We sell mapping and patrol aircraft to survey firms and park services. They want a battery-powered flying-wing drone that takes off and lands vertically where there is no runway.

1. Volume: 120 aircraft a year.
2. It works from a clearing 5 m square. With full payload, level hover thrust is at least 1.25 times the weight.
3. Cruise at 25 m/s, top speed 30 m/s, and 120 km on one charge.
4. Span 2150 mm. Ready to fly with our standard camera, it weighs 7.6 kg.
5. Payload is 0.8 kg, camera included. The camera weighs 0.25 kg, is 58 x 58 mm and 46 mm high, looks straight down through a lens 46 mm across and 18 mm long, and is held by four M3 screws on 40 x 76 mm.
6. Supply: 22.2 V, to suit our chargers.
7. It packs into cases no longer than 1.2 m. One person rigs it in 15 minutes, and left and right parts can't be exchanged by mistake.
8. It bears 3 g in flight and at touchdown, also when one side lands first.
9. It lands on mown grass or a hard pad. Apart from the landing gear, everything stays 70 mm above flat ground, turning blades included.
10. Use is in dry weather, 0 to 40 °C, often parked in full sun.
11. The battery is changed without tools, and the balance is the same afterwards.
12. All motors can be stopped by radio, and by a person at the aircraft who stays outside the propellers' reach.
13. Works cost: USD 4,000 or less with battery, without camera.
14. We are a small aircraft builder with general wood, plastics, composites and metal workshops. Local suppliers cover machining, sheet work, moulding, castings, coatings and electronics, and the usual drone parts are in trade.

## Design

**What the mission fixes**

The pieces add up to about 8.8 kg with the standard camera, and 9.3 kg (91.5 N) with full payload. I size for the heavier figure. Three g is then 275 N, or 137 N for each wing.

**Rising and cruising want different propellers**

| Choice | Option | Result |
|---|---|---|
| Lift and cruise | Tilting rotors | A 17 x 5.8 inch hover propeller at 6,300 rpm has a pitch speed of 105 x 0.147 = 15 m/s, too slow for cruise. Tilt drives add cost |
| | Tail-sitter | About 0.75 m² of wing and body stands across the wind: 39 Pa x 0.75 x 1.2 = 35 N at 8 m/s, over a third of the weight |
| | **Four fixed lift rotors and a pusher** | Nothing tilts. The lift drives, 0.8 kg, are idle in cruise |
| Skins | Laminate in moulds | About half the weight, but 12 skins an aircraft means 1,440 lay-ups a year |
| | **Formed ASA sheet on a plywood frame** | Heavier, 1.07 kg/m² at 1 mm, with little labour |
| Boom | Carbon tube | Lighter, dearer |
| | **Square aluminium tube** | 130 g each; flat walls keep the motors upright |

The cost aim spoke for the last two, but the mass target overrules it.

**Balance sets the front rotors' work**

The battery lies in the nose, which puts the balance point at x = 393 mm, 19 mm ahead of the estimated neutral point. Shifting the 2 kg pack by 20 mm would use 4.6 mm of that, so its tray has only one place. The camera sits at x = 372, where its weight hardly matters.

The rotors stand at x = 60 and 920, so the front pair carries (920 - 393)/860 = 61%. That is 28 N each with full payload, against 40 N available.

A blade that strikes the wing could bring the aircraft down. With the motors 30 mm nearer the wing at both ends, the blades would pass it at only about 11 mm. Here the leading edge is 242 mm from the front axes and the elevons' edge 231 mm from the rear ones, so a 216 mm blade clears them by 26 and 15 mm, seen from above. Full thrust lifts a boom's end by about 5 mm, and 3 g at touchdown lowers it by less; neither closes gaps that lie level.

**Thrust and torque**

- **Lift rotors:** 28 N through a 432 mm disc needs 250 W ideally, or 347 W at an assumed efficiency of 0.72. At 5,300 rpm that is 0.63 N m, against 0.7 rated. Full thrust needs about 0.9 N m, the motor's peak.
- **Pusher:** a 14 x 10 inch folding propeller at 9,000 rpm, on a full pack, has a pitch speed of 38 m/s. It draws about 1.25 N m at full throttle. The motor gives 0.9 continuously and 1.35 at peak, so full throttle is for short bursts.
- **Elevons:** the full dynamic pressure at 30 m/s, 551 Pa, on one face gives 0.28 N m. The servo peaks at 0.7 but holds only 0.25, so full deflection at top speed must stay brief. Arm and horn are both 17 mm, so the ratio is one to one.

All rotors are direct drive on the motors' own ball bearings.

**Thrust through the boom**

The tube is 16 mm square with 1 mm walls. From the front motor to the saddle is 378 mm: 40 x 378 / 283 mm³ = 53 MPa, well inside the 170 at which 6063-T6 yields. The saddle is bonded round the tube and its screws pass beside it, so no screw weakens the place of greatest bending.

Each motor plate has a 13.6 mm square spigot, 31 mm long, bonded to all four walls. A two-blade rotor shakes it at up to 210 Hz. With 348 mm of free tube I estimate its lowest rocking mode at 260 Hz; 378 mm gives 260 x √(348/378) = 249 Hz, to be tested.

**Wings that come off**

Two carbon tubes, 20 and 12 mm, cross the body, pass through each wing's inner boom rib and end inside the outer one. At 3 g, 137 N acts about 350 mm outside the seam. The 20/17 mm tube alone then sees 48,000 / 375 = 128 MPa, modest for carbon. The second tube, 85 mm behind, takes twist. One screw locks each wing.

Each boom has four M4 screws, spaced 97 mm lengthwise on the left and 103 mm on the right, so a boom fits only its own wing.

**Thin skins in the sun**

A 0.8 mm wing skin buckles easily when heated. Its buckling stress falls with the square of panel width, so thirteen foam webs in each wing keep most panels to about 40 mm. The one over the servo is nearly 80 mm wide, and needs a test in the sun.

The hatch is held only at its ends, while 551 Pa of suction can pull on it with some 36 N. A plywood spine and three bows keep its arch.

**Legs for a one-sided landing**

One skid frame may take the full 275 N. The balance point lies 25 mm ahead of its middle and its tabs are 166 mm apart, so the front leg takes 65%, or 179 N, 145 mm outside its support. A 32 x 3 mm strip would see 179 x 145 / 48 = 541 MPa. 6061-T6 would yield at about half of that, so the skid frames are 7075-T6, bent to an 18 mm inside radius. Even this yields at about 500 MPa, or 2.8 g, so the legs are 40 mm wide, with the further 8 mm on the side away from the camera's lens: 179 x 145 / 60 = 433 MPa, for about 80 g more. On the sole's outer edge, 156 mm out, it is 465 MPa.

**Materials and processes at 120 a year**

| Pieces | Material | Process and its demands |
|---|---|---|
| Body, wing and boom skins, hatch | ASA, 0.8 to 1.0 mm | Vacuum forming; open halves, edges routed |
| Ribs, frames, floor, shelves, rims | Plywood, 3 to 6 mm | Laser; flat, with slots and tenons |
| Wing webs, pads | Foam | Laser |
| Elevons, nose strips; hinge spars | Cedar; spruce | Routing |
| Winglets, fairing, tail cap, horns | ASA | Filament printing; self-supporting hollows where possible |
| Boom tubes | 6063-T6 | Sawing and milling |
| Motor plates, hard points, saddles, gear bars, yoke | 6061-T6 | Milling |
| Cross mount, doublers, propeller plates | 6061-T6 | Laser |
| Propeller adapter | 6061-T6 | Turning |
| Skid frames; soles | 7075-T6; rubber | Laser and bending; laser |
| Power board | FR4 | Four layers, heavy copper |

Motors, propellers, controllers, servos, joiner tubes, battery, avionics and fasteners are bought.

**Power and leads**

The six-cell, 22 Ah pack gives 220 A. Both booms at 70 A and the pusher at 54 A take 194 A. Its 200 A anti-spark plug is also the main switch. In each wing root, two 40 A contacts a pole carry the boom's 70 A. Separate converters feed servos, avionics and camera through plugs with different numbers of ways.

**Building and service**

1. Bond rims, gear bars and frames into the lower shell. Fit the board, body ribs and sleeves, then close the upper shell. Avionics, camera, legs and pusher follow.
2. Build each wing on its bottom skin, lay in the hinged elevon and close the top.
3. Fit motors and leads to the boom tubes and close their shells.
4. Slide the wings on, lock them and screw on the booms. Propellers come last.

Avionics come out through the hatch on their deck. The battery tray is freed by a sprung latch, a thumb screw and a plug.

**Against the brief**

1. 120 a year: to be tested on the first batch.
2. Clearing: the aircraft, 2.15 x 1.3 m, fits; landing accuracy is to be tested. Hover reserve: met at full thrust, 40/28 = 1.4 against 1.25, which the motors give only for a short time.
3. Speeds: to be tested. Range: missed, about 80 km estimated from 488 Wh and an assumed drag. 120/80 asks for half as much battery again, at least 1 kg more: would the buyer take that mass, or 80 km?
4. Span: met, about 2150 mm. Mass: missed by about 1.2 kg. Laminated skins and square carbon boom tubes must replace the present ones. The skins weigh about 1.6 kg and would save half, the tubes 0.1 kg, so the plywood frame must lose some 0.3 kg too; this has to be worked out, and it costs more.
5. Payload: met in hover, as above; the camera's pattern fits the floor. With the booms level it looks 2° ahead of straight down, and needs a wedge.
6. Supply: met, 22.2 V.
7. Packing: met; the body with folded blades is longest, at 1,050 mm of 1,200. Rigging is ten screws; its time is to be tested. Exchange of sides: met for booms by their screws, for wings, since turned over their lock tongue misses its slot, and for the lift propellers, which stay on the booms, turned crosswise for the case. With like hubs a spare could go on the wrong motor and tip the aircraft at take-off, so clockwise hubs have their screws 12 mm apart and anticlockwise ones 14 mm. Motors and propellers are ordered to suit, at some cost.
8. 3 g in flight: calculated above for the joiner; to be tested by proof load. Level touchdown: half the leg stress above; to be tested by a drop. One-sided touchdown: not shown, with up to 465 MPa in the front leg against about 500. At the brief's mass it would be 465 x 8.15/9.3 = 408 MPa; a heavier battery would call for 4 mm legs. A drop on one skid must confirm either.
9. Ground clearance: met, 85 mm under the pusher's blade tips against 70. Grass and hard pad: to be tried in the drops.
10. Heat and cold: to be tested, in full sun at 40 °C and with a pack at 0 °C.
11. Battery change and balance: met, by hand; the pack's 1.5 mm of play moves the balance 0.3 mm.
12. Stopping: met, by radio and by a button on the nose, reached from ahead and 172 mm clear of the nearest lift disc.
13. Cost: not costed; all prices must be totalled against USD 4,000. Formed skins, aluminium booms and direct drives serve it, but the lighter skins and tubes that the mass calls for will raise it.
14. Workshops: met; the table's processes all belong to the trades you name.

**Weak spots still open**

- The untwisted wing stalls at its tips first, near 20 m/s by estimate. The lift rotors must help below 23 m/s, and the wing moulds need washout, still to be worked out.
- The hatch's edges may lift about 1 mm at speed; a catch at each side must hold them.
- The skin's corner at the elevon needs a proof load: 60 N at a front motor on the first wing.
- The current reading needs calibration.

The model that follows doesn't have the lighter skins, boom tubes and frame yet. It can't be released until the mass, and with it the legs' margin, is put right and the buyer has decided on the range.

design.py (build123d, millimetres) builds the pieces and their assembly, and ends with product, the parts list, where each made piece names the folder of its shop programs. Its other words: bodies: what moves as one, the first standing still; joins: how the copies of a body hold; joints: a tree, each at 0 in the pose drawn; stops: copies that meet at the end of a range; loops: pins that close a linkage; cables: drawn only; order: each copy with the way it comes from, and how far; show: about six seconds of the product at work; yearly: how many are made in a year; spec: the ratings, loads, sizes and flows of such a product; drives: what moves each axis; tools: tool points with their payload; balances: it walks, flies, swims or balances. Part 1 of 4:

FILE: design.py
"""VTOL flying wing: blended body, two plug-in wings with elevons and winglets, two booms with four lift rotors, one pusher."""
import math
from functools import cache

from build123d import *


# Body and wings are measured from the datum: x aft, y along the right wing, z above the chord plane.
# Booms and landing gear are level, and are measured from the floor. Side -1 is the left, 1 the right.
SPAN = 2150
DATUM_Z, INCIDENCE = 292, 2
SIDES = (-1, 1)
GLUE, RIM = 0.1, 0.08  # bond line, and half of it where two half shells meet
PLY, THICK_PLY, RIM_PLY = 3, 5, 6

BODY_WALL, WING_WALL, BOOM_WALL = 1.0, 0.8, 0.9
LAND = 0.3  # left at the trailing edges
ROOT_Y, SEAM, TIP_Y = 205, 0.5, 1004
ROOT_LEAD, SWEEP = 190, 28.6
TAIL_X = 728
DROOP, DROOP_FROM, DROOP_RUN = 20, 150, 225  # the nose hangs below the chord plane
# Lines of the mould: control points at these fractions of the chord
STATIONS = (0, 0.02, 0.08, 0.18, 0.30, 0.44, 0.56, 0.66, 0.75, 0.84, 0.93, 0.99)
FOIL_TOP = (0.6, 1.8, 4.0, 5.7, 6.1, 5.0, 3.4, 1.7, 0, 0, 0, 0)  # per cent of the chord, with a reflexed tail
FOIL_BOTTOM = (0.6, 1.6, 3.0, 4.1, 4.5, 4.4, 4.1, 3.7, 3.2, 2.2, 1.0, 0.15)
WING_LINES = ((ROOT_Y + SEAM / 2, 650), (250, 647), (330, 652), (430, 668), (600, 714), (850, 781), (TIP_Y, 822))  # y, trailing edge
BODY_LINES = (  # y, leading edge, trailing edge, heights of the back, depths of the belly
    (0, -78, 775, (8, 41, 71, 88, 95, 96, 89, 80, 68, 57, 49, 40), (17, 34, 48, 60, 67, 69, 66, 62, 53, 45, 43, 38)),
    (17, -75, 775, (8, 41, 70, 87, 94, 95, 88, 78, 66, 55, 46, 37), (17, 34, 48, 60, 67, 69, 66, 61, 53, 44, 41, 35)),
    (33, -69, 766, (9, 40, 68, 85, 91, 92, 85, 76, 64, 51, 39, 26), (17, 34, 48, 59, 66, 68, 65, 60, 52, 42, 36, 26)),
    (47, -60, 724, (11, 39, 65, 80, 87, 88, 82, 73, 61, 44, 26, 9), (17, 33, 47, 58, 65, 66, 63, 60, 53, 41, 27, 10)),
    (62, -48, 704, (13, 38, 60, 74, 81, 82, 75, 66, 51, 29, 8, 0), (17, 32, 45, 55, 62, 64, 61, 57, 50, 35, 15, 1)),
    (80, -28, 692, (14, 35, 53, 65, 72, 72, 64, 53, 36, 14, 1, 0), (17, 30, 42, 52, 58, 59, 55, 50, 41, 25, 8, 1)),
    (97, 20, 684, (13, 29, 43, 55, 61, 59, 49, 37, 20, 4, 0, 0), (15, 27, 37, 47, 52, 50, 45, 39, 30, 16, 6, 1)),
    (114, 93, 676, (10, 21, 33, 44, 49, 44, 34, 23, 8, 0, 0, 0), (11, 20, 31, 39, 42, 39, 34, 28, 21, 12, 5, 1)),
    (136, 146, 667, (6, 14, 25, 35, 38, 32, 23, 14, 2, 0, 0, 0), (6, 13, 22, 29, 31, 28, 25, 21, 17, 11, 5, 1)),
    (168, 169, 656, (3, 9, 20, 28, 30, 25, 17, 9, 0, 0, 0, 0), (3, 8, 15, 21, 23, 22, 20, 18, 16, 11, 5, 1)))
WINGLET_BEND_Y, WINGLET_BEND_R, WINGLET_RISE = 1015, 30, 76
WINGLET_LINES = (  # distance from the root, leading edge, trailing edge, thickness against the root's
    (0, 0, 0, 1), (12, 6, 3, 0.96), (30, 16, 8, 0.86), (48, 26, 15, 0.72), (76, 44, 27, 0.58), (112, 85, 42, 0.46),
    (144, 134, 54, 0.34), (163, 180, 62, 0.22), (168, 220, 65, 0.14), (169, 250, 65, 0.06))
DOWEL_X, DOWEL_D, DOWEL_L, DOWEL_BOSS = (675, 725), 4, 16, 8
WINGLET_WALL, WINGLET_HOLLOW = 1, (1.5, 150)  # the hollow lies between these distances from the root
# Plywood rims lie behind the seams of the body's nose and cheeks: from y, to y, height at the datum, slope
BODY_RIMS, BODY_RIM_W = ((-104, 104, -10.2, 7.4), (105, 200, -4.1, 1.5)), 5

# Hatch
HATCH_FROM, HATCH_TO, HATCH_W, HATCH_R, HATCH_GAP = 115, 586, 148, 38, 0.7
HATCH_NARROWS, HATCH_REAR_W, HATCH_BLEND = 410, 124, 1000
LEDGE, HATCH_LIP, LIP_LEAD, LIP_SLOPE = 8, 11, 1.5, 15
# A plywood spine and three bows keep the hatch's arch, so that the suction over the back doesn't lift its edges.
SPINE_X, SPINE_H, BOW_X, BOW_H, BOW_W = (168, 556), 15, (175, 245, 355), 20, 124
KNOB_X, LATCH_TRAVEL = 145, 7
BOLT_Z, BOLT_D, BOLT_GRIP, KEEPER_W = -5.8, 3, 5, 24
FAIRING = ((-44, -4, 250, 54), (-61, 0, 225, 51), (-78, 9, 175, 44), (-95, 20, 100, 31))  # z, front, back, half width
FAIRING_WALL, RADAR_X, RADAR, RADAR_WAY = 1.5, 63, (34, 26, 12), 46
PITOT_D, PITOT_REACH, STATIC_PORTS, PITOT_BODY, PITOT_GROOVE = 4, 60, 16, (10, 22), 16

# Body frame
FRAME_Y, FRAME_TOP, FLOOR_Z, FLOOR_TO = 52, 24, -47, 535
NOSE_FRAME_X, FRONT_FRAME_X, MAIN_FRAME_X, TAIL_FRAME_X = 2, 206, 408, 604
DECK_Z, DECK_FROM, DECK_TO, DECK_TABS, DECK_SCREWS = 14, 531, 668, (34, 44), ((538, -42), (538, 42))
SHELF_Z, SHELF_W, SHELF_SLOT, SHELF_TENONS = -33, 38, 19, (9, 17)
JOINERS = ((425, 1, 20), (510, -4.5, 12))  # x, z, diameter
SLEEVE_PLAY, SLEEVE_WALL, JOINER_HALF = 0.1, 0.9, 494
LOCK_X, LOCK_Y, LOCK_Z, TONGUE_W, TONGUE_T, TONGUE_HOLE = 330, 192, -14, 14, 2, 5.5
LOCK_BLOCK, LOCK_TENON, LOCK_LEAD = (23, 20, 10), 7, 1
PLUG_X, PLUG_Z, PLUG_WINDOW, PLUG_CUTOUT, PLUG_SCREWS, PLUG_FLANGE = 466, -4, (55, 14.5), (42.4, 12), 47, 0.8  # D-sub, shell size B
PLUG_FLOAT, FLOAT_BUSH = 0.5, (3.2, 1.4)
DOUBLER_X, DOUBLER_T = (404, 528), 2.5
# With the battery on its tray the aircraft balances at x = 393, 4% of the mean chord ahead of the neutral point (x = 412).
# The camera stands just ahead of that point, so that a heavier one hardly shifts it.
BATTERY, BATTERY_X, STRAP_X, STRAP_W, STRAP_T, HANDLE_RISE, PAD_T = (193, 77, 66), 101, (50, 160), 20, 1.2, 24, 2
TRAY_TO, TRAY_TONGUE, TRAY_SCREW, STOP, STOP_TENONS = 222, (6, 40), (214.5, -28), (64, 16), (10, 26)
BOARD_X, BOARD_SIZE, BOARD_R, BOARD_HOLES, BOARD_T, STANDOFF = 486, (90, 92), 4, (80, 82), 2, 10
BATTERY_SOCKET, BOOM_SOCKETS, PUSHER_SOCKET = (-35, 0), ((-8, -29), (-8, 29)), (-8, 0)  # on the board
HEADERS = ((37, -16), (37, 16), (37, -30))  # to the autopilot, to its servo rail, to the camera
QS10, XT90 = (32, 16, 16, 8.2, 18), (21, 10, 10.9, 4.6, 13)  # power plugs: length, width, pitch, hole, height of the socket
PLUG_GRIP = 9
VENT_X, SENSOR_LEAD_Z = 285, -56
CAMERA_X, CAMERA, LENS, CAMERA_HOLES, CAMERA_SOCKETS = 372, (58, 58, 46), (42, 18), (40, 76), ((-18, 27), (-6, 21))
AUTOPILOT_X, RADIO_X, RECEIVER_X, RADIO_Y = 560, 570, 580, 37
TAIL_ESC_X, ESC_EARS, ESC_OPENING = 660, ((-38, -14), (38, 14)), (90, 41)
COMPASS_AT, COMPASS_D, COMPASS_TAB = (250, 160, -2), 44, (140, 165)  # in the right shoulder, 150 or more from every power lead
SWITCH_AT = (30, 88)  # on the right cheek, in sight and reach from ahead, outside all five propellers
AERIAL_AT, AERIAL, CONTROL_AERIALS = (308, -16), (79, 10, 1), ((632, 16, 0), (659, 0, 90))

# Wing frame
ROOT_RIB_Y, BODY_RIB_Y = ROOT_Y + (THICK_PLY + GLUE) / 2, ROOT_Y - (PLY + GLUE) / 2
BOOM_Y, BOOM_RIB = 475, 18
INNER_RIB_Y, SERVO_RIB_Y, OUTER_RIB_Y, TIP_RIB_Y = 335, (655, 752), 875, TIP_Y - PLY / 2 + GLUE
MAIN_SPAR = ((260, ROOT_RIB_Y), (655, TIP_RIB_Y))  # 15% of the chord
CAP_T, TENON_Z, NOSE_STRIP = 2, (-3, 7), 8
WEB_T = 5
INNER_WEBS = [((x0, 221), (x1, y1)) for x0, x1, y1 in ((312, 345, 358), (360, 384, 440), (407, 407, 453), (446, 446, 453),
                                                       (490, 490, 453), (530, 534, 453), (570, 578, 453), (608, 622, 453))]
OUTER_WEBS = [((446, 497), (666, 996)), ((490, 497), (555, 652)), ((535, 497), (727, 996)), ((578, 497), (747, 996)), ((596, 755), (696, 996))]

# Elevons. On the hinge's plane x runs aft, square to the hinge, and y runs out along it
HINGE_AT, HINGE_SWEEP, HINGE_Z = (638, 510), 16.4, -1.5
ELEVON_NOSE, ELEVON_TAPER, ELEVON_BEVEL, ELEVON_END = 1.3, 0.14, 30, 1.2
ELEVON_UP, ELEVON_DOWN = 22, 28
TOP_SKIN_TO, LOW_SKIN_TO = -0.5, -2.6  # 0.9 of the gap is left at full up travel
TOP_BAY_R, LOW_BAY_R = 1.5, 5  # the bay's corner is rounder in the bottom skin, which lift puts in tension
HINGE_PLACES, LEAF, LEAF_PIN, LEAF_PIN_X = (30, 180, 330, 480), (11, 15, 0.8), (2, 5), 7
HINGE_SPAR_W, RIB_LET_IN = 11, 4
LINK_Y, HORN_SCREW_X = 154, 32
SERVO_X, SERVO_Z, SERVO, ARM = -105, -7, (30, 32, 10), 17
SERVO_SCREWS = ((-26, 12), (12, 12), (-7, 39))  # from the output
COVER_AT, COVER_SIZE, COVER_T = (-7, 18), (48, 52), 1

# Booms
BOOM_Z, ROTOR_X = 249, (60, 920)  # seen from above, the blades' discs lie clear of the wing
PROP_ANGLES, PROP_HANDS = (103, 131, 68, 62), (-1, 1, 1, -1)  # front left, front right, rear left, rear right
POD_R, POD_HOLE, POD_VENT = 36, 60, 46
BOOM_LINES = (  # x, half width, height, depth, shoulder
    (60, POD_R, 25, 19, 0.82), (70, POD_R, 25, 19, 0.82), (85, 29, 24.5, 17, 0.74), (99, 17, 16, 9, 0.64), (120, 15, 11, 8, 0.64),
    (155, 15, 10, 8, 0.64), (200, 15, 10, 8, 0.64), (270, 15, 10, 8, 0.64), (300, 15, 11, 8, 0.64), (318, 17, 23, 9, 0.6),
    (332, 18, 28, 10, 0.6), (348, 19, 18, 11, 0.62), (385, 19, 13, 11, 0.7), (440, 19, 9.5, 11, 0.8), (505, 19, 8, 11, 0.85),
    (570, 19, 8, 11, 0.85), (625, 18, 10.5, 10, 0.74), (668, 17, 16, 9, 0.62), (700, 16, 13, 8, 0.64), (735, 15, 10, 8, 0.64),
    (770, 15, 10, 8, 0.64), (830, 15, 10, 8, 0.64), (860, 15, 11, 8, 0.64), (881, 17, 16, 9, 0.64), (895, 29, 24.5, 17, 0.74),
    (910, POD_R, 25, 19, 0.82), (920, POD_R, 25, 19, 0.82))
TUBE, TUBE_WALL, TUBE_SHORT = 16, 1, 30
BOOM_RIM_W, RIM_LUGS = 3, (130, 260, 380, 610, 720, 850)
HARD_POINT_X, HARD_POINT, HARD_TENON, GROOVE, BOOM_SCREWS = (448, 548), (12, 2 * (BOOM_RIB - GLUE) - THICK_PLY, 14), 5, 2, 23
BOOM_KEY = 1.5  # the screws stand this much further out on the right and further in on the left, so that a boom fits only its own wing
SADDLE_L, SADDLE_WALL, SADDLE_BOSS = 120, 2, 8
LOOM_X, LOOM_SLOT, LOOM_WINDOW, LOOM_SLEEVE = 476, (22, 8), (30, 16), (13, 9, 0.4)
LOOM_BORE, LOOM_BORE_Z, LOOM_GATHERED, LOOM_PAIR = 8.5, -1.5, (8.3, 7), 3.6  # through the motor plates, under the tube's axis
LOOM_RUNS = (22, 65, 105)  # from a motor's axis: the sleeve ends, opens out, and lies on the tube's floor
PLATE_D, PLATE_T, PLATE_HOLE, PLATE_SCREWS, MOTOR_PCD = 38, 4, 11, (38, 54), 25
NECK_FROM, NECK_W, NECK_BLEND, NECK_ROOT = 23, 30, 3.5, 2
SPIGOT, SPIGOT_TO, SPIGOT_LEAD = TUBE - 2 * TUBE_WALL - 4 * GLUE, 61, 1.5
LIFT_D, LIFT_H, SEAT_H, PROP_HUB, PROP_R = 56, 25, 11, 6, 216  # 17 x 5.8 inch
PROP_SCREWS = {-1: 12, 1: 14}  # by hand, so that a propeller fits only motors that turn its way
PROP_LINES = (  # radius, chord ahead of the axis and behind it, twist
    (7, 9, 9, 0), (20, 8, 8, 0), (34, 9, 11, 10), (54, 13, 27, 21), (86, 15, 26, 17), (130, 13, 18, 11), (175, 10, 12, 8),
    (204, 8, 8, 7), (213, 6, 6, 6), (PROP_R, 2, 2, 6))

# Pusher
CAP_X, CAP_D, MOUNT_PCD, MOUNT_T, MOUNT_HUB, MOUNT_ARM = 737, 76, 64, 4, 38, 12
SPACER, PUSHER_PCD = (8, 4.3, 10), 30  # four M4 on 30, as on every 4130 motor
PUSHER_D, PUSHER_BASE, PUSHER_CAN, PUSHER_L = 50, 16, 49, 58
ADAPTER_D, ADAPTER_FLANGE, ADAPTER_BOSS, ADAPTER_L, ADAPTER_PILOT = 33, 3, 18, 10, 5
YOKE, YOKE_ANGLE, PIVOTS, PIVOT_Z, YOKE_SCREWS, BLADE_ROOT = (60, 14, 15), 32, 50, 8, 12, 8
BLADE_LINES = (  # 14 x 10 inch; from the pivot: distance, half chord, twist
    (12, 4, 0), (22, 4, 8), (38, 10, 34), (65, 15, 24), (102, 13, 18), (138, 9, 14), (150, 5, 13), (153, 1, 13))
LEAD_Z, LEAD_HOLE = -22, 12

GEAR_X, GEAR_TOP, GEAR_FOOT, GEAR_Z = 418, 83, 192, 209
LEG_TOP = GEAR_TOP + 4  # the legs stand a little off the bars' middle, away from the camera's lens
LEG_W, LEG_ANGLE, LEG_Y, SKID_W, GEAR_T, GEAR_R = 40, 62, 47, 28, 3, 18  # 7075-T6 bends cold at six thicknesses
SOLE, SOLE_X = (50, 22, 2), 165
TAB_Y, GEAR_SCREWS, BAR_W, BAR_FOOT, BAR_KEEL, BAR_SHOULDER, BAR_H = 5, (11.5, 24.5), 12, 36, 9, 13, 18

AIR = Location((0, 0, DATUM_Z), (0, INCIDENCE, 0))
HINGE = Location((*HINGE_AT, 0), (0, 0, -HINGE_SWEEP))
LEADING_EDGE = Location((ROOT_LEAD, ROOT_Y, 0), (0, 0, -SWEEP))
LOW, HIGH = (Align.CENTER, Align.CENTER, Align.MIN), (Align.CENTER, Align.CENTER, Align.MAX)
CUT = Mode.SUBTRACT


def tan(degrees):
    return math.tan(math.radians(degrees))


def polar(r, degrees):
    return r * math.cos(math.radians(degrees)), r * math.sin(math.radians(degrees))


def steps(a, b, count):
    return [a + (b - a) * k / count for k in range(count + 1)]


def on(place, x, y, z=0):
    return (place * Pos(x, y, z)).position


# ---------------------------------------------------------------- the mould lines

def fair(points, t):
    """The point at t (0 to 1) of the cubic B-spline that these control points draw."""
    spans = len(points) - 3
    k = min(int(t * spans), spans - 1)
    knots = [min(max(k + i - 3, 0), spans) / spans for i in range(8)]
    p = list(points[k:k + 4])
    for r in (1, 2, 3):
        for j in range(3, r - 1, -1):
            f = (t - knots[j]) / (knots[j + 4 - r] - knots[j])
            p[j] = [a + (b - a) * f for a, b in zip(p[j - 1], p[j])]
    return p[3]


def reach(points, axis, value, low=0):
    """Where along that curve a coordinate has this value."""
    line, high = [(p[axis],) for p in points], 1
    rising = fair(line, low) < fair(line, high)
    for _ in range(22):
        middle = (low + high) / 2
        low, high = (middle, high) if (fair(line, middle)[0] < value) == rising else (low, middle)
    return low


def curve(point, count, first=None, last=None):
    ways = [(point(t + 1e-4) - point(t - 1e-4)) / 2e-4 for t in (0, 1)]
    points = [first or point(0), *[point(t) for t in steps(0, 1, count)[1:-1]], last or point(1)]
    return Edge.make_spline(points, ways, parameters=steps(0, 1, count), scale=False)


def closed(*runs):
    """A wire through curves and single points, with straight lines between them."""
    ends = [(r @ 0, r @ 1) if isinstance(r, Edge) else (r, r) for r in runs]
    edges = []
    for run, (_, a), (b, _) in zip(runs, ends, ends[1:] + ends[:1]):
        edges += [run] * isinstance(run, Edge) + ([Edge.make_line(a, b)] if (a - b).length > 1e-5 else [])
    return Wire(edges)


def droop(x):
    return -DROOP * (max(DROOP_FROM - x, 0) / DROOP_RUN) ** 2


class Mould:
    """The inside face of one half shell. Its rows of control points follow each other along x (0) or y (1); up is 1 or -1."""

    def __init__(self, net, along, up, sections, points, sag=lambda x: 0):
        self.net, self.along, self.up, self.points, self.sag = net, along, up, points, sag
        self.places = [v - 0.1 * math.sin(2 * math.pi * v) * (1 - 2 * v) ** 2 for v in steps(0, 1, sections)]  # closer toward the ends

    @cache
    def row(self, v):
        return [fair(column, v) for column in zip(*self.net)]

    def frame(self, v, u):
        at, aside, ahead = (Vector(fair(self.row(v + dv), u + du)) for dv, du in ((0, 0), (1e-5, 0), (0, 1e-5)))
        way = (aside - at).normalized()
        return at, way, (ahead - at).normalized().cross(way).normalized() * self.up

    def moved(self, v, at, way, step):
        in_plane = (2 * v - 1) ** 6  # the two end sections stay flat
        p = at + step - way * (in_plane * tuple(step)[self.along] / tuple(way)[self.along])
        return p + Vector(0, 0, self.sag(p.X))

    def point(self, v, u, offset=0):
        at, way, normal = self.frame(v, u)
        return self.moved(v, at, way, normal * offset)

    def rim(self, v, u, wall):
        """The outer edge of the bonding land, where the formed flange is trimmed off: u = 0 leads, 1 trails."""
        at, way, normal = self.frame(v, u)
        outward = Vector(-way.Y, way.X) * (1 - 2 * u) + Vector(0, 0, self.up / 100)  # it opens a little, for the glue
        return self.moved(v, at, way, outward * (wall * tan(normal.get_angle(Vector(0, 0, self.up)) / 2) + LAND * u))

    def find(self, x, y):
        v = reach([row[0] for row in self.net], self.along, (x, y)[self.along])
        return v, reach(self.row(v), 1 - self.along, (y, x)[self.along])

    def height(self, x, y, offset=0):
        at, _, normal = self.frame(*self.find(x, y))
        return at.Z + offset / normal.Z + self.sag(x)

    def line(self, v, offset):
        return curve(lambda u: self.point(v, u, offset), self.points)

    @cache
    def skin(self, inner, outer):
        def section(v):
            front, back = (self.rim(v, u, outer) if inner == 0 and u <= self.along else None for u in (0, 1))
            tops = [foot and foot + Vector(0, 0, self.up * outer) for foot in (back, front)]
            outside = curve(lambda u: self.point(v, 1 - u, outer), self.points, *tops)
            return closed(*[run for run in (self.line(v, inner), back, outside, front) if run is not None])

        return Solid.make_loft([section(v) for v in self.places])

    @cache
    def filled(self, offset, below=30, start=0, end=1):
        """All that lies under the face at this offset, down to a level beyond the parting."""
        lines = [self.line(start + (end - start) * v, offset) for v in self.places]
        foot = lambda p: Vector(p.X, p.Y, -self.up * below)
        return Solid.make_loft([closed(line, foot(line @ 1), foot(line @ 0)) for line in lines])


def lead(y):
    return ROOT_LEAD + (y - ROOT_Y) * tan(SWEEP)


def foil_row(y, front, back, heights, up):
    return [(front + s * (back - front), y, up * (h + RIM)) for s, h in zip((0, *STATIONS, 1), (0, *heights, 0))]


def wing_row(y, back, up):
    return foil_row(y, lead(y), back, [h * (back - lead(y)) / 100 for h in (FOIL_TOP if up > 0 else FOIL_BOTTOM)], up)


def body_net(up):
    half = [foil_row(y, front, back, top if up > 0 else bottom, up) for y, front, back, top, bottom in BODY_LINES]
    half.append(wing_row(ROOT_Y - SEAM / 2, WING_LINES[0][1], up))
    return [[(x, -y, z) for x, y, z in row] for row in half[:0:-1]] + half


def boom_net(up):
    top = lambda shoulder: ((1, 0), (1, 0.3), (0.4 + 2 * shoulder / 3, 0.8), (shoulder, 1), (0.4, 1), (0, 1))
    bottom = ((1, 0), (1, 0.35), (0.94, 0.88), (0.74, 1), (0.45, 1), (0, 1))
    return [[(x, w * f, up * (RIM + g * (high if up > 0 else deep))) for f, g in (top(shoulder) if up > 0 else bottom)] for x, w, high, deep, shoulder in BOOM_LINES]


BACK, BELLY = (Mould(body_net(up), 1, up, 60, 33, droop) for up in (1, -1))
TOP, BOTTOM = (Mould([wing_row(y, back, up) for y, back in WING_LINES], 1, up, 24, 33) for up in (1, -1))
BOOM_TOP, BOOM_BOTTOM = (Mould(boom_net(up), 0, up, 110, 9) for up in (1, -1))


def trail(y):
    return fair(WING_LINES, reach(WING_LINES, 0, y))[1]


def prism(sketch, low=-150, high=150):
    return [Solid.extrude(face.moved(Pos(0, 0, low)), (0, 0, high - low)) for face in sketch.faces()]


def ahead_of(x):
    return Solid.make_box(1000, 500, 300, Plane((x - 1000, -250, -150)))


# ---------------------------------------------------------------- body shells and hatch

def hatch_outline(grow):
    with BuildSketch() as outline:
        half = [(HATCH_FROM - grow, HATCH_W / 2 + grow), (HATCH_NARROWS, HATCH_W / 2 + grow), (HATCH_TO + grow, HATCH_REAR_W / 2 + grow)]
        Polygon(*[(x, -y) for x, y in half], *half[::-1], align=None)
        fillet(outline.vertices().group_by(Axis.X)[1], HATCH_BLEND)
        fillet(outline.vertices().group_by(Axis.X)[0] + outline.vertices().group_by(Axis.X)[-1], HATCH_R + grow)
    return outline.sketch


def belly_openings():
    with BuildSketch() as openings:
        with Locations((CAMERA_X, 0)):
            Circle(LENS[0] / 2 + 1)
        with Locations((RADAR_X, 0)):
            Circle(RADAR_WAY / 2)
        with Locations(*[(LOCK_X, side * LOCK_Y) for side in SIDES]):
            Circle(5)
        with Locations((TAIL_ESC_X, 0)):  # the cooling air leaves round the pusher's controller
            RectangleRounded(*ESC_OPENING, 4)
        for x in BAR_X:
            with Locations(*[(on(AIR.inverse(), x, 0, GEAR_Z + 4).X, side * (TAB_Y + BAR_FOOT) / 2) for side in SIDES]):
                RectangleRounded(BAR_W + 3, BAR_FOOT - TAB_Y + 3, 2)
        with Locations((VENT_X, 0)):
            with GridLocations(0, 12, 1, 3):
                SlotOverall(40, 6)
    return openings.sketch


def knob_slot():
    with BuildSketch() as slot:
        with Locations((KNOB_X + LATCH_TRAVEL / 2, 0)):
            SlotCenterToCenter(LATCH_TRAVEL, 3.4)
    return slot.sketch


LATCH_ENDS = [Vector(x, 0, BACK.height(x, 0) - GLUE / 2) for x in (KNOB_X - 16, KNOB_X + 22)]
LATCH_SEAT = Location(Plane(LATCH_ENDS[0], LATCH_ENDS[1] - LATCH_ENDS[0], (LATCH_ENDS[1] - LATCH_ENDS[0]).cross(Vector(0, 1, 0)))) * Pos(16, 0, 0)
PITOT_SEAT = Location((FAIRING[2][1], 0, FAIRING[2][0]), (0, 90, 0))
PITOT_SCREW = (FAIRING[2][1] + PITOT_GROOVE, 0, FAIRING[-1][0])
SWITCH_ENDS = [Vector(x := SWITCH_AT[0] + dx, y := SWITCH_AT[1] + dy, BACK.height(x, y)) for dx, dy in ((0, 0), (0.2, 0), (0, 0.05))]
SWITCH_SEAT, SWITCH_HOLE = Location(Plane(SWITCH_ENDS[0], z_dir=(SWITCH_ENDS[2] - SWITCH_ENDS[0]).cross(SWITCH_ENDS[1] - SWITCH_ENDS[0]))), 8.5


def make_upper_shell():
    with BuildPart() as shell:
        add(BACK.skin(0, BODY_WALL))
        add(ahead_of(TAIL_X), mode=Mode.INTERSECT)
        add(prism(hatch_outline(HATCH_GAP)), mode=CUT)
        with Locations(SWITCH_SEAT):
            Cylinder(SWITCH_HOLE / 2, 8, mode=CUT)
    return shell.part


def make_lower_shell():
    with BuildPart() as shell:
        add(BELLY.skin(0, BODY_WALL))
        add(ahead_of(TAIL_X), mode=Mode.INTERSECT)
        add(prism(belly_openings()), mode=CUT)
    return shell.part


def make_hatch():
    with BuildPart() as hatch:
        add(BACK.skin(0, BODY_WALL))
        add(prism(hatch_outline(0)), mode=Mode.INTERSECT)
        add(prism(knob_slot()), mode=CUT)
    return hatch.part


def make_hatch_ledge():
    with BuildPart() as ledge:
        add(BACK.skin(-GLUE - BODY_WALL, -GLUE))
        add(prism(hatch_outline(LEDGE)), mode=Mode.INTERSECT)
        add(prism(hatch_outline(-LEDGE)), mode=CUT)
    return ledge.part


def make_hatch_tongue():
    """Bonded under the hatch's rear edge; its lip has a sloping lead-in, and hooks under the ledge."""
    step, floor = HATCH_TO - LEDGE - 2, BACK.height(HATCH_TO, 0) - 5
    tip, play = step + HATCH_LIP, -BODY_WALL - 4 * GLUE
    slope = tan(LIP_SLOPE) + (BACK.height(step, 0) - BACK.height(tip, 0)) / HATCH_LIP
    with BuildPart() as tongue:
        with BuildSketch(Plane.XY.offset(floor)):
            with Locations((tip, 0)):
                RectangleRounded(HATCH_LIP + 18, 24, 3, align=(Align.MAX, Align.CENTER))
        extrude(amount=20)
        add(BACK.filled(-GLUE), mode=Mode.INTERSECT)
        add(Solid.make_box(20, 40, 40, Plane((step, -20, floor - 5))) - BACK.filled(play), mode=CUT)
        split(bisect_by=Plane((tip, 0, BACK.height(tip, 0, play) - LIP_LEAD), z_dir=(-slope, 0, -1)))
    return tongue.part


def make_latch_keeper():
    """Bonded under the front of the ledge; it spreads the pull of the latch's bolt."""
    with BuildPart() as keeper:
        with BuildSketch(Plane(LATCH_SEAT).offset(BOLT_Z + BOLT_D / 2 + 3 * GLUE)):
            with Locations((HATCH_FROM - KNOB_X, 0)):
                RectangleRounded(2 * LEDGE - 1, KEEPER_W, 3)
        extrude(amount=10)
        add(BACK.filled(-BODY_WALL - 2 * GLUE), mode=Mode.INTERSECT)
        add(keeper.part.moved(LATCH_SEAT.inverse()), mode=Mode.REPLACE)
    return keeper.part


def make_nose_fairing():
    """It houses the landing radar, and carries the airspeed probe in a boss."""

    def dish(inset):
        return Solid.make_loft([Wire([Edge.make_ellipse((b - a) / 2 - inset, w - 0.7 * inset, Plane(((a + b) / 2, 0, z + inset)))]) for z, a, b, w in FAIRING])

    d, long = PITOT_BODY
    boss = Solid.make_box(30, d + 6, long + 12, Plane((-d / 2 - 3, -d / 2 - 3, -10))).moved(PITOT_SEAT)
    with BuildPart() as fairing:
        add(dish(0))
        add(BELLY.filled(BODY_WALL + GLUE), mode=CUT)
        add(dish(FAIRING_WALL) - boss, mode=CUT)
        with Locations(PITOT_SEAT):  # the probe's seat and the way for its plug
            Cylinder(d / 2 + GLUE, 2 * long, mode=CUT)
            Cylinder(d / 2 - 1.5, 3 * long, mode=CUT)
        with Locations(PITOT_SCREW):
            Cylinder(0.85, 28, mode=CUT)
    return fairing.part


def tail_ring(x, offset, at=None, radius=None):
    """The tail's section at x, or a circle of that radius, in two halves."""
    wide = fair(BACK.row(reach([row[-1] for row in BACK.net], 0, x, 0.5)), 1)[1]

    def half(mould, way):
        across = [way * wide * math.cos(t) for t in steps(0, math.pi, 24)]
        points = [Vector(0, y, mould.height(x, y) if abs(y) < wide - 1e-6 else 0) for y in across]
        points = [p.normalized() * (radius or p.length + offset) for p in points]
        return Edge.make_spline([Vector(at or x, p.Y, p.Z) for p in points], parameters=steps(0, 1, 24))

    return closed(half(BACK, 1), half(BELLY, -1))


MOUNT_SCREWS = [polar(MOUNT_PCD / 2, 45 + 90 * k) for k in range(4)]


def make_tail_cap():
    """A fairing on the firewall. The motor's spacers pass through it, and it carries no load."""
    with BuildPart() as cap:
        add(Solid.make_loft([tail_ring(TAIL_X, BODY_WALL, TAIL_X + 1.8 * GLUE), tail_ring(TAIL_X, -0.5, TAIL_X + 5.5), tail_ring(TAIL_X, 0, CAP_X, CAP_D / 2)]))
        with BuildSketch(Plane.YZ.offset(CAP_X - 1.5)):
            Circle(CAP_D / 2 - 1)
        extrude(amount=-30, mode=CUT)
        with BuildSketch(Plane.YZ.offset(CAP_X)):  # for the spacers, the motor's leads and cooling air
            with Locations(*MOUNT_SCREWS):
                Circle(SPACER[0] / 2 + 0.4)
            with PolarLocations(-LEAD_Z, 4):
                Circle(LEAD_HOLE / 2)
        extrude(amount=-30, mode=CUT)
    return cap.part


# ---------------------------------------------------------------- wing skins, winglets and elevons

def elevon_bay(front, radius):
    with BuildSketch() as bay:
        with Locations(HINGE * Pos(front + 50, 300)):
            RectangleRounded(100, 600, radius)
    return bay.sketch


def wing_openings():
    with BuildSketch() as openings:
        with Locations(*[(on(AIR.inverse(), x, 0, BOOM_Z + 13).X, BOOM_Y) for x in HARD_POINT_X]):
            RectangleRounded(HARD_POINT[0] + 2, HARD_POINT[1] + 2, 2)
        with Locations((LOOM_X, BOOM_Y)):
            RectangleRounded(*LOOM_WINDOW, 4)
        with Locations(HINGE * Pos(SERVO_X + COVER_AT[0], LINK_Y + COVER_AT[1])):
            RectangleRounded(COVER_SIZE[0] + 0.8, COVER_SIZE[1] + 0.8, 4.4)
    return openings.sketch


@cache
def wing_skin(mould, side):
    with BuildPart() as skin:
        add(mould.skin(0, WING_WALL))
        add(prism(elevon_bay(TOP_SKIN_TO, TOP_BAY_R) if mould.up > 0 else elevon_bay(LOW_SKIN_TO, LOW_BAY_R)), mode=CUT)
        if mould.up < 0:
            add(prism(wing_openings()), mode=CUT)
        if side < 0:
            mirror(about=Plane.XZ, mode=Mode.REPLACE)
    return skin.part


def make_left_top_skin():
    return wing_skin(TOP, -1)


def make_right_top_skin():
    return wing_skin(TOP, 1)


def make_left_bottom_skin():
    return wing_skin(BOTTOM, -1)


def make_right_bottom_skin():
    return wing_skin(BOTTOM, 1)


def winglet_section(t, hollow=False):
    run, front, back, thick = fair(WINGLET_LINES, t)
    root, flat = TIP_Y + 2 * GLUE, WINGLET_BEND_Y - TIP_Y
    angle = min(max(math.degrees((run - flat) / WINGLET_BEND_R), 0), WINGLET_RISE)
    beyond = max(run - flat - WINGLET_BEND_R * math.radians(WINGLET_RISE), 0)
    cos, sin = polar(1, angle)
    y, z = root + min(run, flat) + WINGLET_BEND_R * sin + beyond * cos, WINGLET_BEND_R * (1 - cos) + beyond * sin
    nose, chord = lead(TIP_Y) - WING_WALL, trail(TIP_Y) - lead(TIP_Y) + WING_WALL

    def point(mould, u):
        p = mould.point(1, u, WING_WALL)
        s = (p.X - nose) / chord
        edge = mould.up * (WING_WALL + RIM) * min(s * 50, 1)  # the trailing edge keeps its thickness
        across = edge + (p.Z - mould.up * RIM * max(1 - s * 50, 0) - edge) * thick
        across -= mould.up * WINGLET_WALL * hollow
        return Vector(nose + front + s * (chord + back - front), y - across * sin, z + across * cos)

    if hollow:  # it closes in a ridge, which prints without supports
        ridge = [(point(TOP, 0.13) + point(BOTTOM, 0.13)) / 2 + Vector(0, -sin, cos) * half for half in (-0.4, 0.4)]
        return closed(*ridge, *[Edge.make_spline([point(mould, u) for u in steps(0.22, 0.8, 12)[::mould.up]], parameters=steps(0, 1, 12)) for mould in (TOP, BOTTOM)])
    upper, lower = ([point(mould, u) for u in steps(0, 1, 22)] for mould in (TOP, BOTTOM))
    return closed(Edge.make_spline(upper[:0:-1] + lower, parameters=steps(0, 1, 44)))


def winglet(side):
    """A printed shell, with a boss from wall to wall for each dowel."""
    hollow = Solid.make_loft([winglet_section(t, True) for t in steps(*[reach(WINGLET_LINES, 0, run) for run in WINGLET_HOLLOW], 18)])
    with BuildSketch() as bosses:
        with Locations(*[(x - DOWEL_BOSS / 2, TIP_Y) for x in DOWEL_X]):
            Polygon((0, 0), (DOWEL_BOSS + DOWEL_L, 0), (DOWEL_BOSS, DOWEL_L), (0, DOWEL_L), align=None)
    with BuildPart() as tip:
        add(Solid.make_loft([winglet_section(t) for t in steps(0, 1, 28)]))
        add(hollow - prism(bosses.sketch), mode=CUT)
        with BuildSketch(Plane.XZ.offset(-TIP_Y)):
            with Locations(*[(x, 0) for x in DOWEL_X]):
                Circle(r := DOWEL_D / 2 + GLUE)
                Polygon((0, 0), polar(r, 135), (-r * math.sqrt(2), 0), polar(r, 225), align=None)  # a teardrop's roof
        extrude(amount=-DOWEL_L + 2, mode=CUT)
        if side < 0:
            mirror(about=Plane.XZ, mode=Mode.REPLACE)
    return tip.part


def make_left_winglet():
    return winglet(-1)


def make_right_winglet():
    return winglet(1)


ELEVON_TOP = WING_WALL + RIM
ELEVON_EDGE = [on(HINGE.inverse(), trail(y), y) for y in (497, TIP_Y - ELEVON_END)]
SLIT_D, SLIT_W, SLIT_RUN, SLIT_DEPTH, PIN_HOLE = 32, 1, 14, 11.5, LEAF_PIN[0] + GLUE / 2  # for the hinge leaves


def elevon_chord(y):
    a, b = ELEVON_EDGE
    return a.X + (b.X - a.X) * (y - a.Y) / (b.Y - a.Y)


def elevon_under(x, y):
    return -ELEVON_TOP - (elevon_chord(y) - x) * ELEVON_TAPER


def elevon_outline():
    tip = ELEVON_EDGE[1]
    return [(ELEVON_NOSE, 1), (elevon_chord(1), 1), (tip.X, tip.Y), (ELEVON_NOSE, tip.Y - (tip.X - ELEVON_NOSE) * tan(HINGE_SWEEP))]


def hinge_seats(way):
    """Blind slits for the leaves and holes for their cross pins, behind the hinge (1) or ahead of it (-1)."""
    with BuildPart() as seats:
        with BuildSketch(Plane.XY.offset(HINGE_Z)):
            with Locations(*[(way * (SLIT_DEPTH - SLIT_D / 2), y) for y in HINGE_PLACES]):
                SlotCenterToCenter(SLIT_RUN, SLIT_D, rotation=90)
        extrude(amount=SLIT_W / 2, both=True)
        with Locations(*[(way * LEAF_PIN_X, y) for y in HINGE_PLACES]):
            Cylinder(PIN_HOLE / 2, 12, align=HIGH)
    return seats.part


def elevon(side):
    """A wedge of light wood with a flat top."""
    corners = [Vector(x, y, elevon_under(x, y)) for x, y in elevon_outline()]
    with BuildPart() as flap:
        with BuildSketch(Plane.XY.offset(ELEVON_TOP)):
            Polygon(*elevon_outline(), align=None)
        extrude(amount=-12)
        split(bisect_by=Plane(corners[0], z_dir=(corners[1] - corners[0]).cross(corners[3] - corners[0])))
        split(bisect_by=Plane((ELEVON_NOSE, 0, 2 * HINGE_Z), z_dir=(1, 0, tan(ELEVON_BEVEL))))
        add(hinge_seats(1), mode=CUT)
        with Locations((HORN_SCREW_X, LINK_Y)):
            Cylinder(1.2, 20, mode=CUT)
        if side < 0:
            mirror(about=Plane.XZ, mode=Mode.REPLACE)
    return flap.part


def make_left_elevon():
    return elevon(-1)


def make_right_elevon():
    return elevon(1)


# ---------------------------------------------------------------- boom shells

def with_pods(half):
    """Both sides of a boom half, with its end sections turned round into the pods."""
    ends = half.faces().filter_by(lambda f: f.bounding_box().size.X < 0.01).sort_by(Axis.X)
    pods = [Solid.revolve(face, 90, Axis((x, 0, 0), (0, 0, way))) for face, x, way in zip((ends[0], ends[-1]), ROTOR_X, (1, -1))]
    whole = half.fuse(*pods)
    return whole.fuse(whole.mirror(Plane.XZ))


def boom_screws(side):
    return [(x + out * side * BOOM_KEY, way * BOOM_SCREWS / 2) for x, out in zip(HARD_POINT_X, (-1, 1)) for way in (-1, 1)]


def boom_openings(up):
    with BuildSketch() as openings:
        with Locations(*[(x, 0) for x in ROTOR_X]):
            Circle((POD_HOLE if up > 0 else POD_VENT) / 2)
        if up > 0:
            with Locations(*[(x, 0) for x in HARD_POINT_X]):
                RectangleRounded(HARD_POINT[0] + 2, HARD_POINT[1] + 2, 2)
            with Locations((LOOM_X, 0)):
                RectangleRounded(*LOOM_WINDOW, 4)
        else:  # for the screw heads of either side
            with Locations(*boom_screws(0)):
                SlotCenterToCenter(2 * BOOM_KEY, SADDLE_BOSS + 1)
    return openings.sketch


def boom_shell(mould):
    with BuildPart() as shell:
        add(with_pods(mould.skin(0, BOOM_WALL)))
        add(prism(boom_openings(mould.up)), mode=CUT)
    return shell.part


def make_upper_boom_shell():
    return boom_shell(BOOM_TOP)


def make_lower_boom_shell():
    return boom_shell(BOOM_BOTTOM)


# ---------------------------------------------------------------- landing gear

BAR_X = (GEAR_X - GEAR_TOP, GEAR_X + GEAR_TOP)
BEND_RUN = (GEAR_R + GEAR_T / 2) * tan(LEG_ANGLE / 2)
LEG_RISE = GEAR_Z - SOLE[2] - GEAR_T
LEG_L = LEG_RISE / polar(1, LEG_ANGLE)[1] - 2 * BEND_RUN
TAB_L = LEG_Y - BEND_RUN - TAB_Y
SKID_Y = LEG_Y + LEG_RISE / tan(LEG_ANGLE) + BEND_RUN  # the skid's inner edge


def skid_outline():
    with BuildSketch() as skid:
        Rectangle(2 * GEAR_FOOT + LEG_W, SKID_W, align=(Align.CENTER, Align.MAX))
        fillet(skid.vertices().group_by(Axis.Y)[0], 18)
    return skid.sketch


def leg_outline(way):
    with BuildSketch() as leg:
        Polygon(*[(way * x + w * LEG_W / 2, y) for x, y, w in ((GEAR_FOOT, 0, -1), (GEAR_FOOT, 0, 1), (LEG_TOP, LEG_L, 1), (LEG_TOP, LEG_L, -1))], align=None)
    return leg.sketch


def tab_outline(way):
    with BuildSketch() as tab:
        with Locations((way * LEG_TOP, TAB_L / 2)):
            Rectangle(LEG_W, TAB_L)
        fillet(tab.vertices().group_by(Axis.Y)[-1], 4)
        with Locations(*[(way * GEAR_TOP, TAB_L + TAB_Y - y) for y in GEAR_SCREWS]):
            Circle(2.25, mode=CUT)
    return tab.sketch


def make_skid_frame():
    """One blank: the skid lies on the floor, and two legs lean in (+y) to their tabs."""
    lower = Pos(0, 0, GEAR_R + GEAR_T) * Rot(LEG_ANGLE, 0, 0) * Pos(0, 0, -GEAR_R - GEAR_T)
    knee = lower * Pos(0, LEG_L, 0)
    upper = knee * Pos(0, 0, -GEAR_R) * Rot(-LEG_ANGLE, 0, 0) * Pos(0, 0, GEAR_R)
    edge = lambda place, x: Face.make_rect(LEG_W, GEAR_T, Plane.XZ).moved(place * Pos(x, 0, GEAR_T / 2))
    with BuildPart() as frame:
        add(prism(skid_outline(), 0, GEAR_T))
        for way in (-1, 1):
            revolve(edge(Pos(), way * GEAR_FOOT), Axis((0, 0, GEAR_R + GEAR_T), (1, 0, 0)), LEG_ANGLE)
            add(prism(leg_outline(way), 0, GEAR_T)[0].moved(lower))
            revolve(edge(knee, way * LEG_TOP), Axis(on(knee, 0, 0, -GEAR_R), (-1, 0, 0)), LEG_ANGLE)
            add(prism(tab_outline(way), 0, GEAR_T)[0].moved(upper))
    return frame.part


def make_skid_sole():
    """Its grip keeps the legs from splaying on a smooth floor."""
    with BuildPart() as sole:
        with BuildSketch():
            RectangleRounded(*SOLE[:2], 6)
        extrude(amount=SOLE[2])
    return sole.part


# ---------------------------------------------------------------- propellers

def blade_section(plane, ahead, behind, twist, thickness):
    """Two arched faces between a narrow nose and tail."""
    place = lambda s, z: plane.from_local_coords((x := ahead - s * (ahead + behind), z + x * tan(twist), 0))
    face = lambda way, run: Edge.make_bezier(*[place(s, way * (0.2 + rise * (thickness - 0.4))) for s, rise in run])
    arch = ((0, 0), (0.15, 0.8), (0.6, 0.5), (1, 0))
    return closed(face(1, arch), face(-1, arch[::-1]))


def propeller(hand):
    """hand 1 turns anticlockwise, seen from above."""
    sections = []
    for radius in (*steps(PROP_LINES[0][0], PROP_R - 14, 13), PROP_R - 7, PROP_R - 2.5, PROP_R):
        r, ahead, behind, twist = fair(PROP_LINES, reach(PROP_LINES, 0, radius))
        plane = Plane((r, 0, PROP_HUB / 2 + r / 45), (0, 1, 0), (1, 0, 0))
        sections.append(blade_section(plane, ahead, behind, twist, 4.4 - 3.2 * (r / PROP_R) ** 0.6))
    with BuildPart() as prop:
        Cylinder(11.5, PROP_HUB, align=LOW)
        with PolarLocations(0, 2):
            add(Solid.make_loft(sections))
        Cylinder(2.05, 20, mode=CUT)
        with GridLocations(PROP_SCREWS[hand], 0, 2, 1):
            Cylinder(1.6, 20, mode=CUT)
        if hand < 0:
            mirror(about=Plane.XZ, mode=Mode.REPLACE)
    return prop.part


def make_propeller_ccw():
    return propeller(1)


def make_propeller_cw():
    return propeller(-1)


def make_pusher_blade():
    """Folded back along z; it pivots about y. Opened, its leading edge (+y) lies forward, so it pushes as it turns about +z."""
    sections = []
    for t in steps(0, 1, 15):
        run, half, twist = fair(BLADE_LINES, t)
        sections.append(blade_section(Plane((0, 0, run), (0, 1, 0), (0, 0, 1)), half - 0.5, half - 0.5, -twist, 1 + 5 * (1 - t) ** 2))
    with BuildPart() as blade:
        with BuildSketch(Plane.XZ):
            Circle(BLADE_ROOT / 2)
            Rectangle(BLADE_ROOT, BLADE_LINES[0][0] + 2, align=(Align.CENTER, Align.MIN))
        extrude(amount=BLADE_ROOT / 2, both=True)
        fillet(blade.edges().filter_by(Plane.XZ).filter_by(lambda e: e.center().Z < BLADE_LINES[0][0]), 1.6)
        add(Solid.make_loft(sections))
        Cylinder(1.53, 20, rotation=(90, 0, 0), mode=CUT)
    return blade.part


# ---------------------------------------------------------------- plywood frames
# Each is drawn flat, x along its line in plan and y up, and centred on its thickness.

BEDDING = 1.3 * GLUE  # against a formed skin
BOOM_RIB_Y, LIGHT_RIB_Y = (BOOM_Y - BOOM_RIB, BOOM_Y + BOOM_RIB), (INNER_RIB_Y, *SERVO_RIB_Y, OUTER_RIB_Y)
RIB_Y = sorted((ROOT_RIB_Y, *BOOM_RIB_Y, *LIGHT_RIB_Y, TIP_RIB_Y))


def fitted(skins, a, b, thickness, start=0, end=0, count=24, inset=0):
    """Upper and lower edge of a plate that stands between two skins on the line from a to b."""
    a, b = Vector(a), Vector(b)
    way = (b - a).normalized()
    faces = [Vector(-way.Y, way.X) * (k * thickness / 2) for k in (-1, 1)]
    length = (b - a).length - end
    runs = [start + (length - start) * (t - 0.1 * math.sin(2 * math.pi * t)) for t in steps(0, 1, count)]
    edge = lambda skin, pick: [(r, pick(skin.height(p.X, p.Y, -BEDDING - inset) for p in [a + way * r + f for f in faces])) for r in runs]
    return edge(skins[0], min), edge(skins[1], max)


def web(upper, lower):
    return Face(closed(Edge.make_spline([Vector(p) for p in upper]), Edge.make_spline([Vector(p) for p in lower[::-1]])))


def patch(x0, x1, y0, y1, radius=0):
    with BuildSketch() as shape:
        with Locations(((x0 + x1) / 2, (y0 + y1) / 2)):
            RectangleRounded(abs(x1 - x0), abs(y1 - y0), radius) if radius else Rectangle(abs(x1 - x0), abs(y1 - y0))
    return shape.sketch

def window(edges, x0, x1, rim=4.5):
    """A lightening hole between the two edges."""
    near = lambda edge: [z for (x, z), (x_next, _), (x_last, _) in zip(edge, edge[1:] + edge[-1:], edge[:1] + edge) if x_next > x0 and x_last < x1]
    high, low = round(min(near(edges[0])) - rim), round(max(near(edges[1])) + rim)
    return patch(x0, x1, low, high, min(5, (high - low) / 2 - 0.5))


def disc(x, y, d):
    return Face(Wire([Edge.make_circle(d / 2, Plane((x, y, 0)))]))


def plate(outline, cuts=(), thickness=PLY):
    with BuildPart() as board:
        with BuildSketch():
            add(outline)
            for cut in cuts:
                add(cut, mode=CUT)
        extrude(amount=thickness / 2, both=True)
    return board.part


def sleeve_holes(x0):
    return [disc(x - x0, z, d + 2 * (SLEEVE_PLAY + SLEEVE_WALL + GLUE)) for x, z, d in JOINERS]


def plug_hole(x0, size, radius):
    return patch(PLUG_X - x0 - size[0] / 2, PLUG_X - x0 + size[0] / 2, PLUG_Z - size[1] / 2, PLUG_Z + size[1] / 2, radius)


def root_holes(x0, play):
    """For the sleeves, the flange of the D-sub 9W4 and the lock's tongue, which has this play all round."""
    lock, half = LOCK_X - x0, TONGUE_W / 2 + play
    return [*sleeve_holes(x0), plug_hole(x0, PLUG_WINDOW, 2), patch(lock - half, lock + half, LOCK_Z - play, LOCK_Z + TONGUE_T + play)]


def level_seat(x0, x, half, z0, z1):
    """For a fitting that lies level, and is measured from the floor."""
    corners = [on(AIR.inverse(), x + way * half, 0, z) for way, z in ((-1, z0), (1, z0), (1, z1), (-1, z1))]
    return Face(Wire.make_polygon([(p.X - x0, p.Z) for p in corners]))


def spar_x(spar, y):
    (x0, y0), (x1, y1) = spar
    return x0 + (x1 - x0) * (y - y0) / (y1 - y0)


def spar_run(spar, y):
    return math.dist(spar[0], (spar_x(spar, y), y))


def crossing(spar, own, other):
    """Half the width of the slot in one plate, where a spar and a rib of these thicknesses cross."""
    slope = spar_x(spar, 1) - spar_x(spar, 0)
    return (other * math.hypot(1, slope) + own * slope) / 2 + GLUE


def slot(at, half, z0, z1):
    return patch(at - half, at + half, z0 - GLUE / 2, z1 + GLUE / 2)


def lap_z(spar, y):
    return round(sum(skin.height(spar_x(spar, y), y) for skin in (TOP, BOTTOM)) / 2, 1)


def hinge_x(y, behind):
    return HINGE_AT[0] + (y - HINGE_AT[1]) * tan(HINGE_SWEEP) + behind / polar(1, HINGE_SWEEP)[0]


def strip_x(y):
    return lead(y) + NOSE_STRIP / polar(1, SWEEP)[0]


def rib_thickness(y):
    return THICK_PLY if y in (ROOT_RIB_Y, *BOOM_RIB_Y) else PLY


def rib_line(y):
    front = spar_x(MAIN_SPAR, y) + crossing(MAIN_SPAR, THICK_PLY, PLY) if y in BOOM_RIB_Y else strip_x(y + rib_thickness(y) / 2) + GLUE
    hinge = hinge_x(y - PLY / 2, LOW_SKIN_TO - (HINGE_SPAR_W - RIB_LET_IN) * (y in LIGHT_RIB_Y))
    return (front, y), (hinge if y > HINGE_AT[1] else round(trail(y) - 0.08 * (trail(y) - lead(y))), y)


def rib(y, windows, cuts, rim=4.5):
    a, b = rib_line(y)
    edges = fitted((TOP, BOTTOM), a, b, rib_thickness(y))
    tenon = [patch(-2 * crossing(MAIN_SPAR, THICK_PLY, PLY), 1, *TENON_Z)] * (y in BOOM_RIB_Y)
    return plate([web(*edges), *tenon], [*[window(edges, x0 - a[0], x1 - a[0], rim) for x0, x1 in windows], *cuts(a[0])], rib_thickness(y))


def light_rib(y, windows, holes=lambda x0: []):
    """Halved under the main spar and the webs; the spar's lower cap passes under it."""
    def cuts(x0):
        crossed = [(MAIN_SPAR, PLY), *[(line, WEB_T) for line in INNER_WEBS + OUTER_WEBS if line[0][1] < y < line[1][1]]]
        laps = [slot(spar_x(line, y) - x0, crossing(line, PLY, thickness), lap_z(line, y), 60) for line, thickness in crossed]
        x = spar_x(MAIN_SPAR, y)
        return [*laps, slot(x - x0, crossing(MAIN_SPAR, PLY, PLY), -60, BOTTOM.height(x, y) + CAP_T + 4 * GLUE), *holes(x0)]

    return rib(y, windows, cuts)


def boom_rib(y):
    """Sits on both sleeves, with a tenon through the main spar and a mortise for each hard point."""
    top = BOOM_Z + TUBE / 2 + HARD_POINT[2]
    mortise = lambda x0, x: level_seat(x0, x, (HARD_POINT[0] + GLUE) / 2, top - HARD_TENON - GLUE / 2, top + GLUE / 2)
    return rib(y, [(LOOM_X - 10, LOOM_X + 10)], lambda x0: [*sleeve_holes(x0), *[mortise(x0, x) for x in HARD_POINT_X]], 7)


def make_root_rib():
    mortise = lambda x0: slot(MAIN_SPAR[0][0] - x0, crossing(MAIN_SPAR, THICK_PLY, PLY), *TENON_Z)
    return rib(ROOT_RIB_Y, ((222, 250), (272, 310), (352, 384)), lambda x0: [*root_holes(x0, 0.8), mortise(x0)], 9)


def make_inner_rib():
    return light_rib(INNER_RIB_Y, ((347, 365), (380, 400), (453, 483)), sleeve_holes)


def make_inner_boom_rib():
    return boom_rib(BOOM_RIB_Y[0])


def make_outer_boom_rib():
    return boom_rib(BOOM_RIB_Y[1])


def make_inner_servo_rib():
    return light_rib(SERVO_RIB_Y[0], ((490, 508), (523, 543)))


def make_outer_servo_rib():
    return light_rib(SERVO_RIB_Y[1], ())


def make_outer_rib():
    return light_rib(OUTER_RIB_Y, ((620, 638), (654, 672)))


def make_tip_rib():
    return rib(TIP_RIB_Y, (), lambda x0: [disc(x - x0, 0, DOWEL_D + GLUE) for x in DOWEL_X])


def spar_edges(inset):
    return fitted((TOP, BOTTOM), *MAIN_SPAR, PLY, crossing(MAIN_SPAR, PLY, THICK_PLY), crossing(MAIN_SPAR, PLY, PLY), inset=inset)


def spar_laps(line, thickness):
    return [slot(spar_run(line, y), crossing(line, thickness, PLY), -60, lap_z(line, y)) for y in LIGHT_RIB_Y if line[0][1] < y < line[1][1]]


def make_main_spar():
    """The shear web between the two carbon caps."""
    mortises = [slot(spar_run(MAIN_SPAR, y), crossing(MAIN_SPAR, PLY, THICK_PLY), *TENON_Z) for y in BOOM_RIB_Y]
    return plate([web(*spar_edges(CAP_T + GLUE)), patch(-1.8, THICK_PLY, *TENON_Z)], [*spar_laps(MAIN_SPAR, PLY), *mortises])


def make_upper_spar_cap():
    return plate(web(spar_edges(0)[0], spar_edges(CAP_T)[0]))


def make_lower_spar_cap():
    return plate(web(spar_edges(CAP_T)[1], spar_edges(0)[1]))


def skin_web(line):
    return plate(web(*fitted((TOP, BOTTOM), *line, WEB_T, count=12)), spar_laps(line, WEB_T), WEB_T)


def make_inner_web_a():
    return skin_web(INNER_WEBS[0])


def make_inner_web_b():
    return skin_web(INNER_WEBS[1])


def make_inner_web_c():
    return skin_web(INNER_WEBS[2])


def make_inner_web_d():
    return skin_web(INNER_WEBS[3])


def make_inner_web_e():
    return skin_web(INNER_WEBS[4])


def make_inner_web_f():
    return skin_web(INNER_WEBS[5])


def make_inner_web_g():
    return skin_web(INNER_WEBS[6])


def make_inner_web_h():
    return skin_web(INNER_WEBS[7])


def make_outer_web_a():
    return skin_web(OUTER_WEBS[0])


def make_outer_web_b():
    return skin_web(OUTER_WEBS[1])


def make_outer_web_c():
    return skin_web(OUTER_WEBS[2])


def make_outer_web_d():
    return skin_web(OUTER_WEBS[3])


def make_outer_web_e():
    return skin_web(OUTER_WEBS[4])


STRIP_Y, STRIP_ENDS = steps(ROOT_Y + SEAM, TIP_Y - GLUE, 12), (6, 909)


def strip_section(y, offset, count):
    """Points round the inside of the wing's nose, from the strip's lower edge to its upper."""
    def half(skin):
        v, back = skin.find(strip_x(y), y)
        return [skin.point(v, u, offset) for u in steps(0, back, count)]

    return half(BOTTOM)[:0:-1] + half(TOP)


def nose_strip(side):
    """Both skins lap on it at the leading edge. x runs aft, square to that edge, and y runs out along it."""
    def section(y):
        points = strip_section(y, -BEDDING, 14)
        corners = [(strip_x(y) if p in (points[0], points[-1]) else p.X, y, p.Z) for p in points]
        return closed(Edge.make_spline([on(LEADING_EDGE.inverse(), *p) for p in corners], parameters=steps(0, 1, len(corners) - 1)))

    with BuildPart() as strip:
        add(Solid.make_loft([section(y) for y in STRIP_Y]))
        for y, way in zip(STRIP_ENDS, (1, -1)):
            split(bisect_by=Plane((0, y, 0), z_dir=(0, way, 0)))
        if side < 0:
            mirror(about=Plane.XZ, mode=Mode.REPLACE)
    return strip.part


def make_left_nose_strip():
    return nose_strip(-1)


def make_right_nose_strip():
    return nose_strip(1)


def on_hinge(y, behind):
    return tuple(on(HINGE.inverse(), hinge_x(y, behind), y))[:2]


def hinge_spar_outline():
    inner, outer, front = BOOM_RIB_Y[1] + THICK_PLY / 2 + GLUE, TIP_RIB_Y - PLY / 2 - GLUE, LOW_SKIN_TO - HINGE_SPAR_W
    return [on_hinge(*corner) for corner in ((inner, front), (inner, LOW_SKIN_TO), (outer, LOW_SKIN_TO), (outer, front))]


RIB_NOTCHES = [Location(on_hinge(y, LOW_SKIN_TO - HINGE_SPAR_W + RIB_LET_IN), HINGE_SWEEP) for y in LIGHT_RIB_Y[1:]]


def hinge_spar(side):
    """Closes the wing from the boom rib to the tip rib. Its underside follows the bottom skin, and the ribs are let into its front."""
    with BuildPart() as spar:
        with BuildSketch(Plane.XY.offset(RIM - GLUE)):
            Polygon(*hinge_spar_outline(), align=None)
            with Locations(*[notch * Pos(-RIB_LET_IN, 0) for notch in RIB_NOTCHES]):
                SlotCenterToCenter(2 * RIB_LET_IN, PLY + 2 * GLUE, mode=CUT)
        extrude(amount=-12)
        add(BOTTOM.filled(-BEDDING).moved(HINGE.inverse()), mode=Mode.INTERSECT)
        add(hinge_seats(-1), mode=CUT)
        if side < 0:
            mirror(about=Plane.XZ, mode=Mode.REPLACE)
    return spar.part


def make_left_hinge_spar():
    return hinge_spar(-1)


def make_right_hinge_spar():
    return hinge_spar(1)


def make_servo_plate():
    """Lies between the two servo ribs; drawn about the servo's output."""
    across = lambda x, y: ((y - HINGE_AT[1]) / polar(1, HINGE_SWEEP)[0] + (SERVO_X + x) * tan(HINGE_SWEEP) - LINK_Y)
    inner, outer = SERVO_RIB_Y[0] + PLY / 2 + GLUE, SERVO_RIB_Y[1] - PLY / 2 - GLUE
    corners = [(x, across(x, y)) for x, y in ((-33, inner), (19, inner), (19, outer), (-33, outer))]
    holes = [patch(-19, 5, -22, 30, 5), patch(-19, 5, 46, 56, 4), *[disc(x, y, 1.7) for x, y in SERVO_SCREWS]]
    return plate(Face(Wire.make_polygon(corners)), holes, THICK_PLY)


def make_servo_cover():
    (x, y), (w, h) = COVER_AT, COVER_SIZE
    return plate(patch(x - w / 2, x + w / 2, y - h / 2, y + h / 2, 4), [patch(-9, 9, -2, 2, 1.5), *[disc(x, y, 2.4) for x, y in SERVO_SCREWS]], COVER_T)
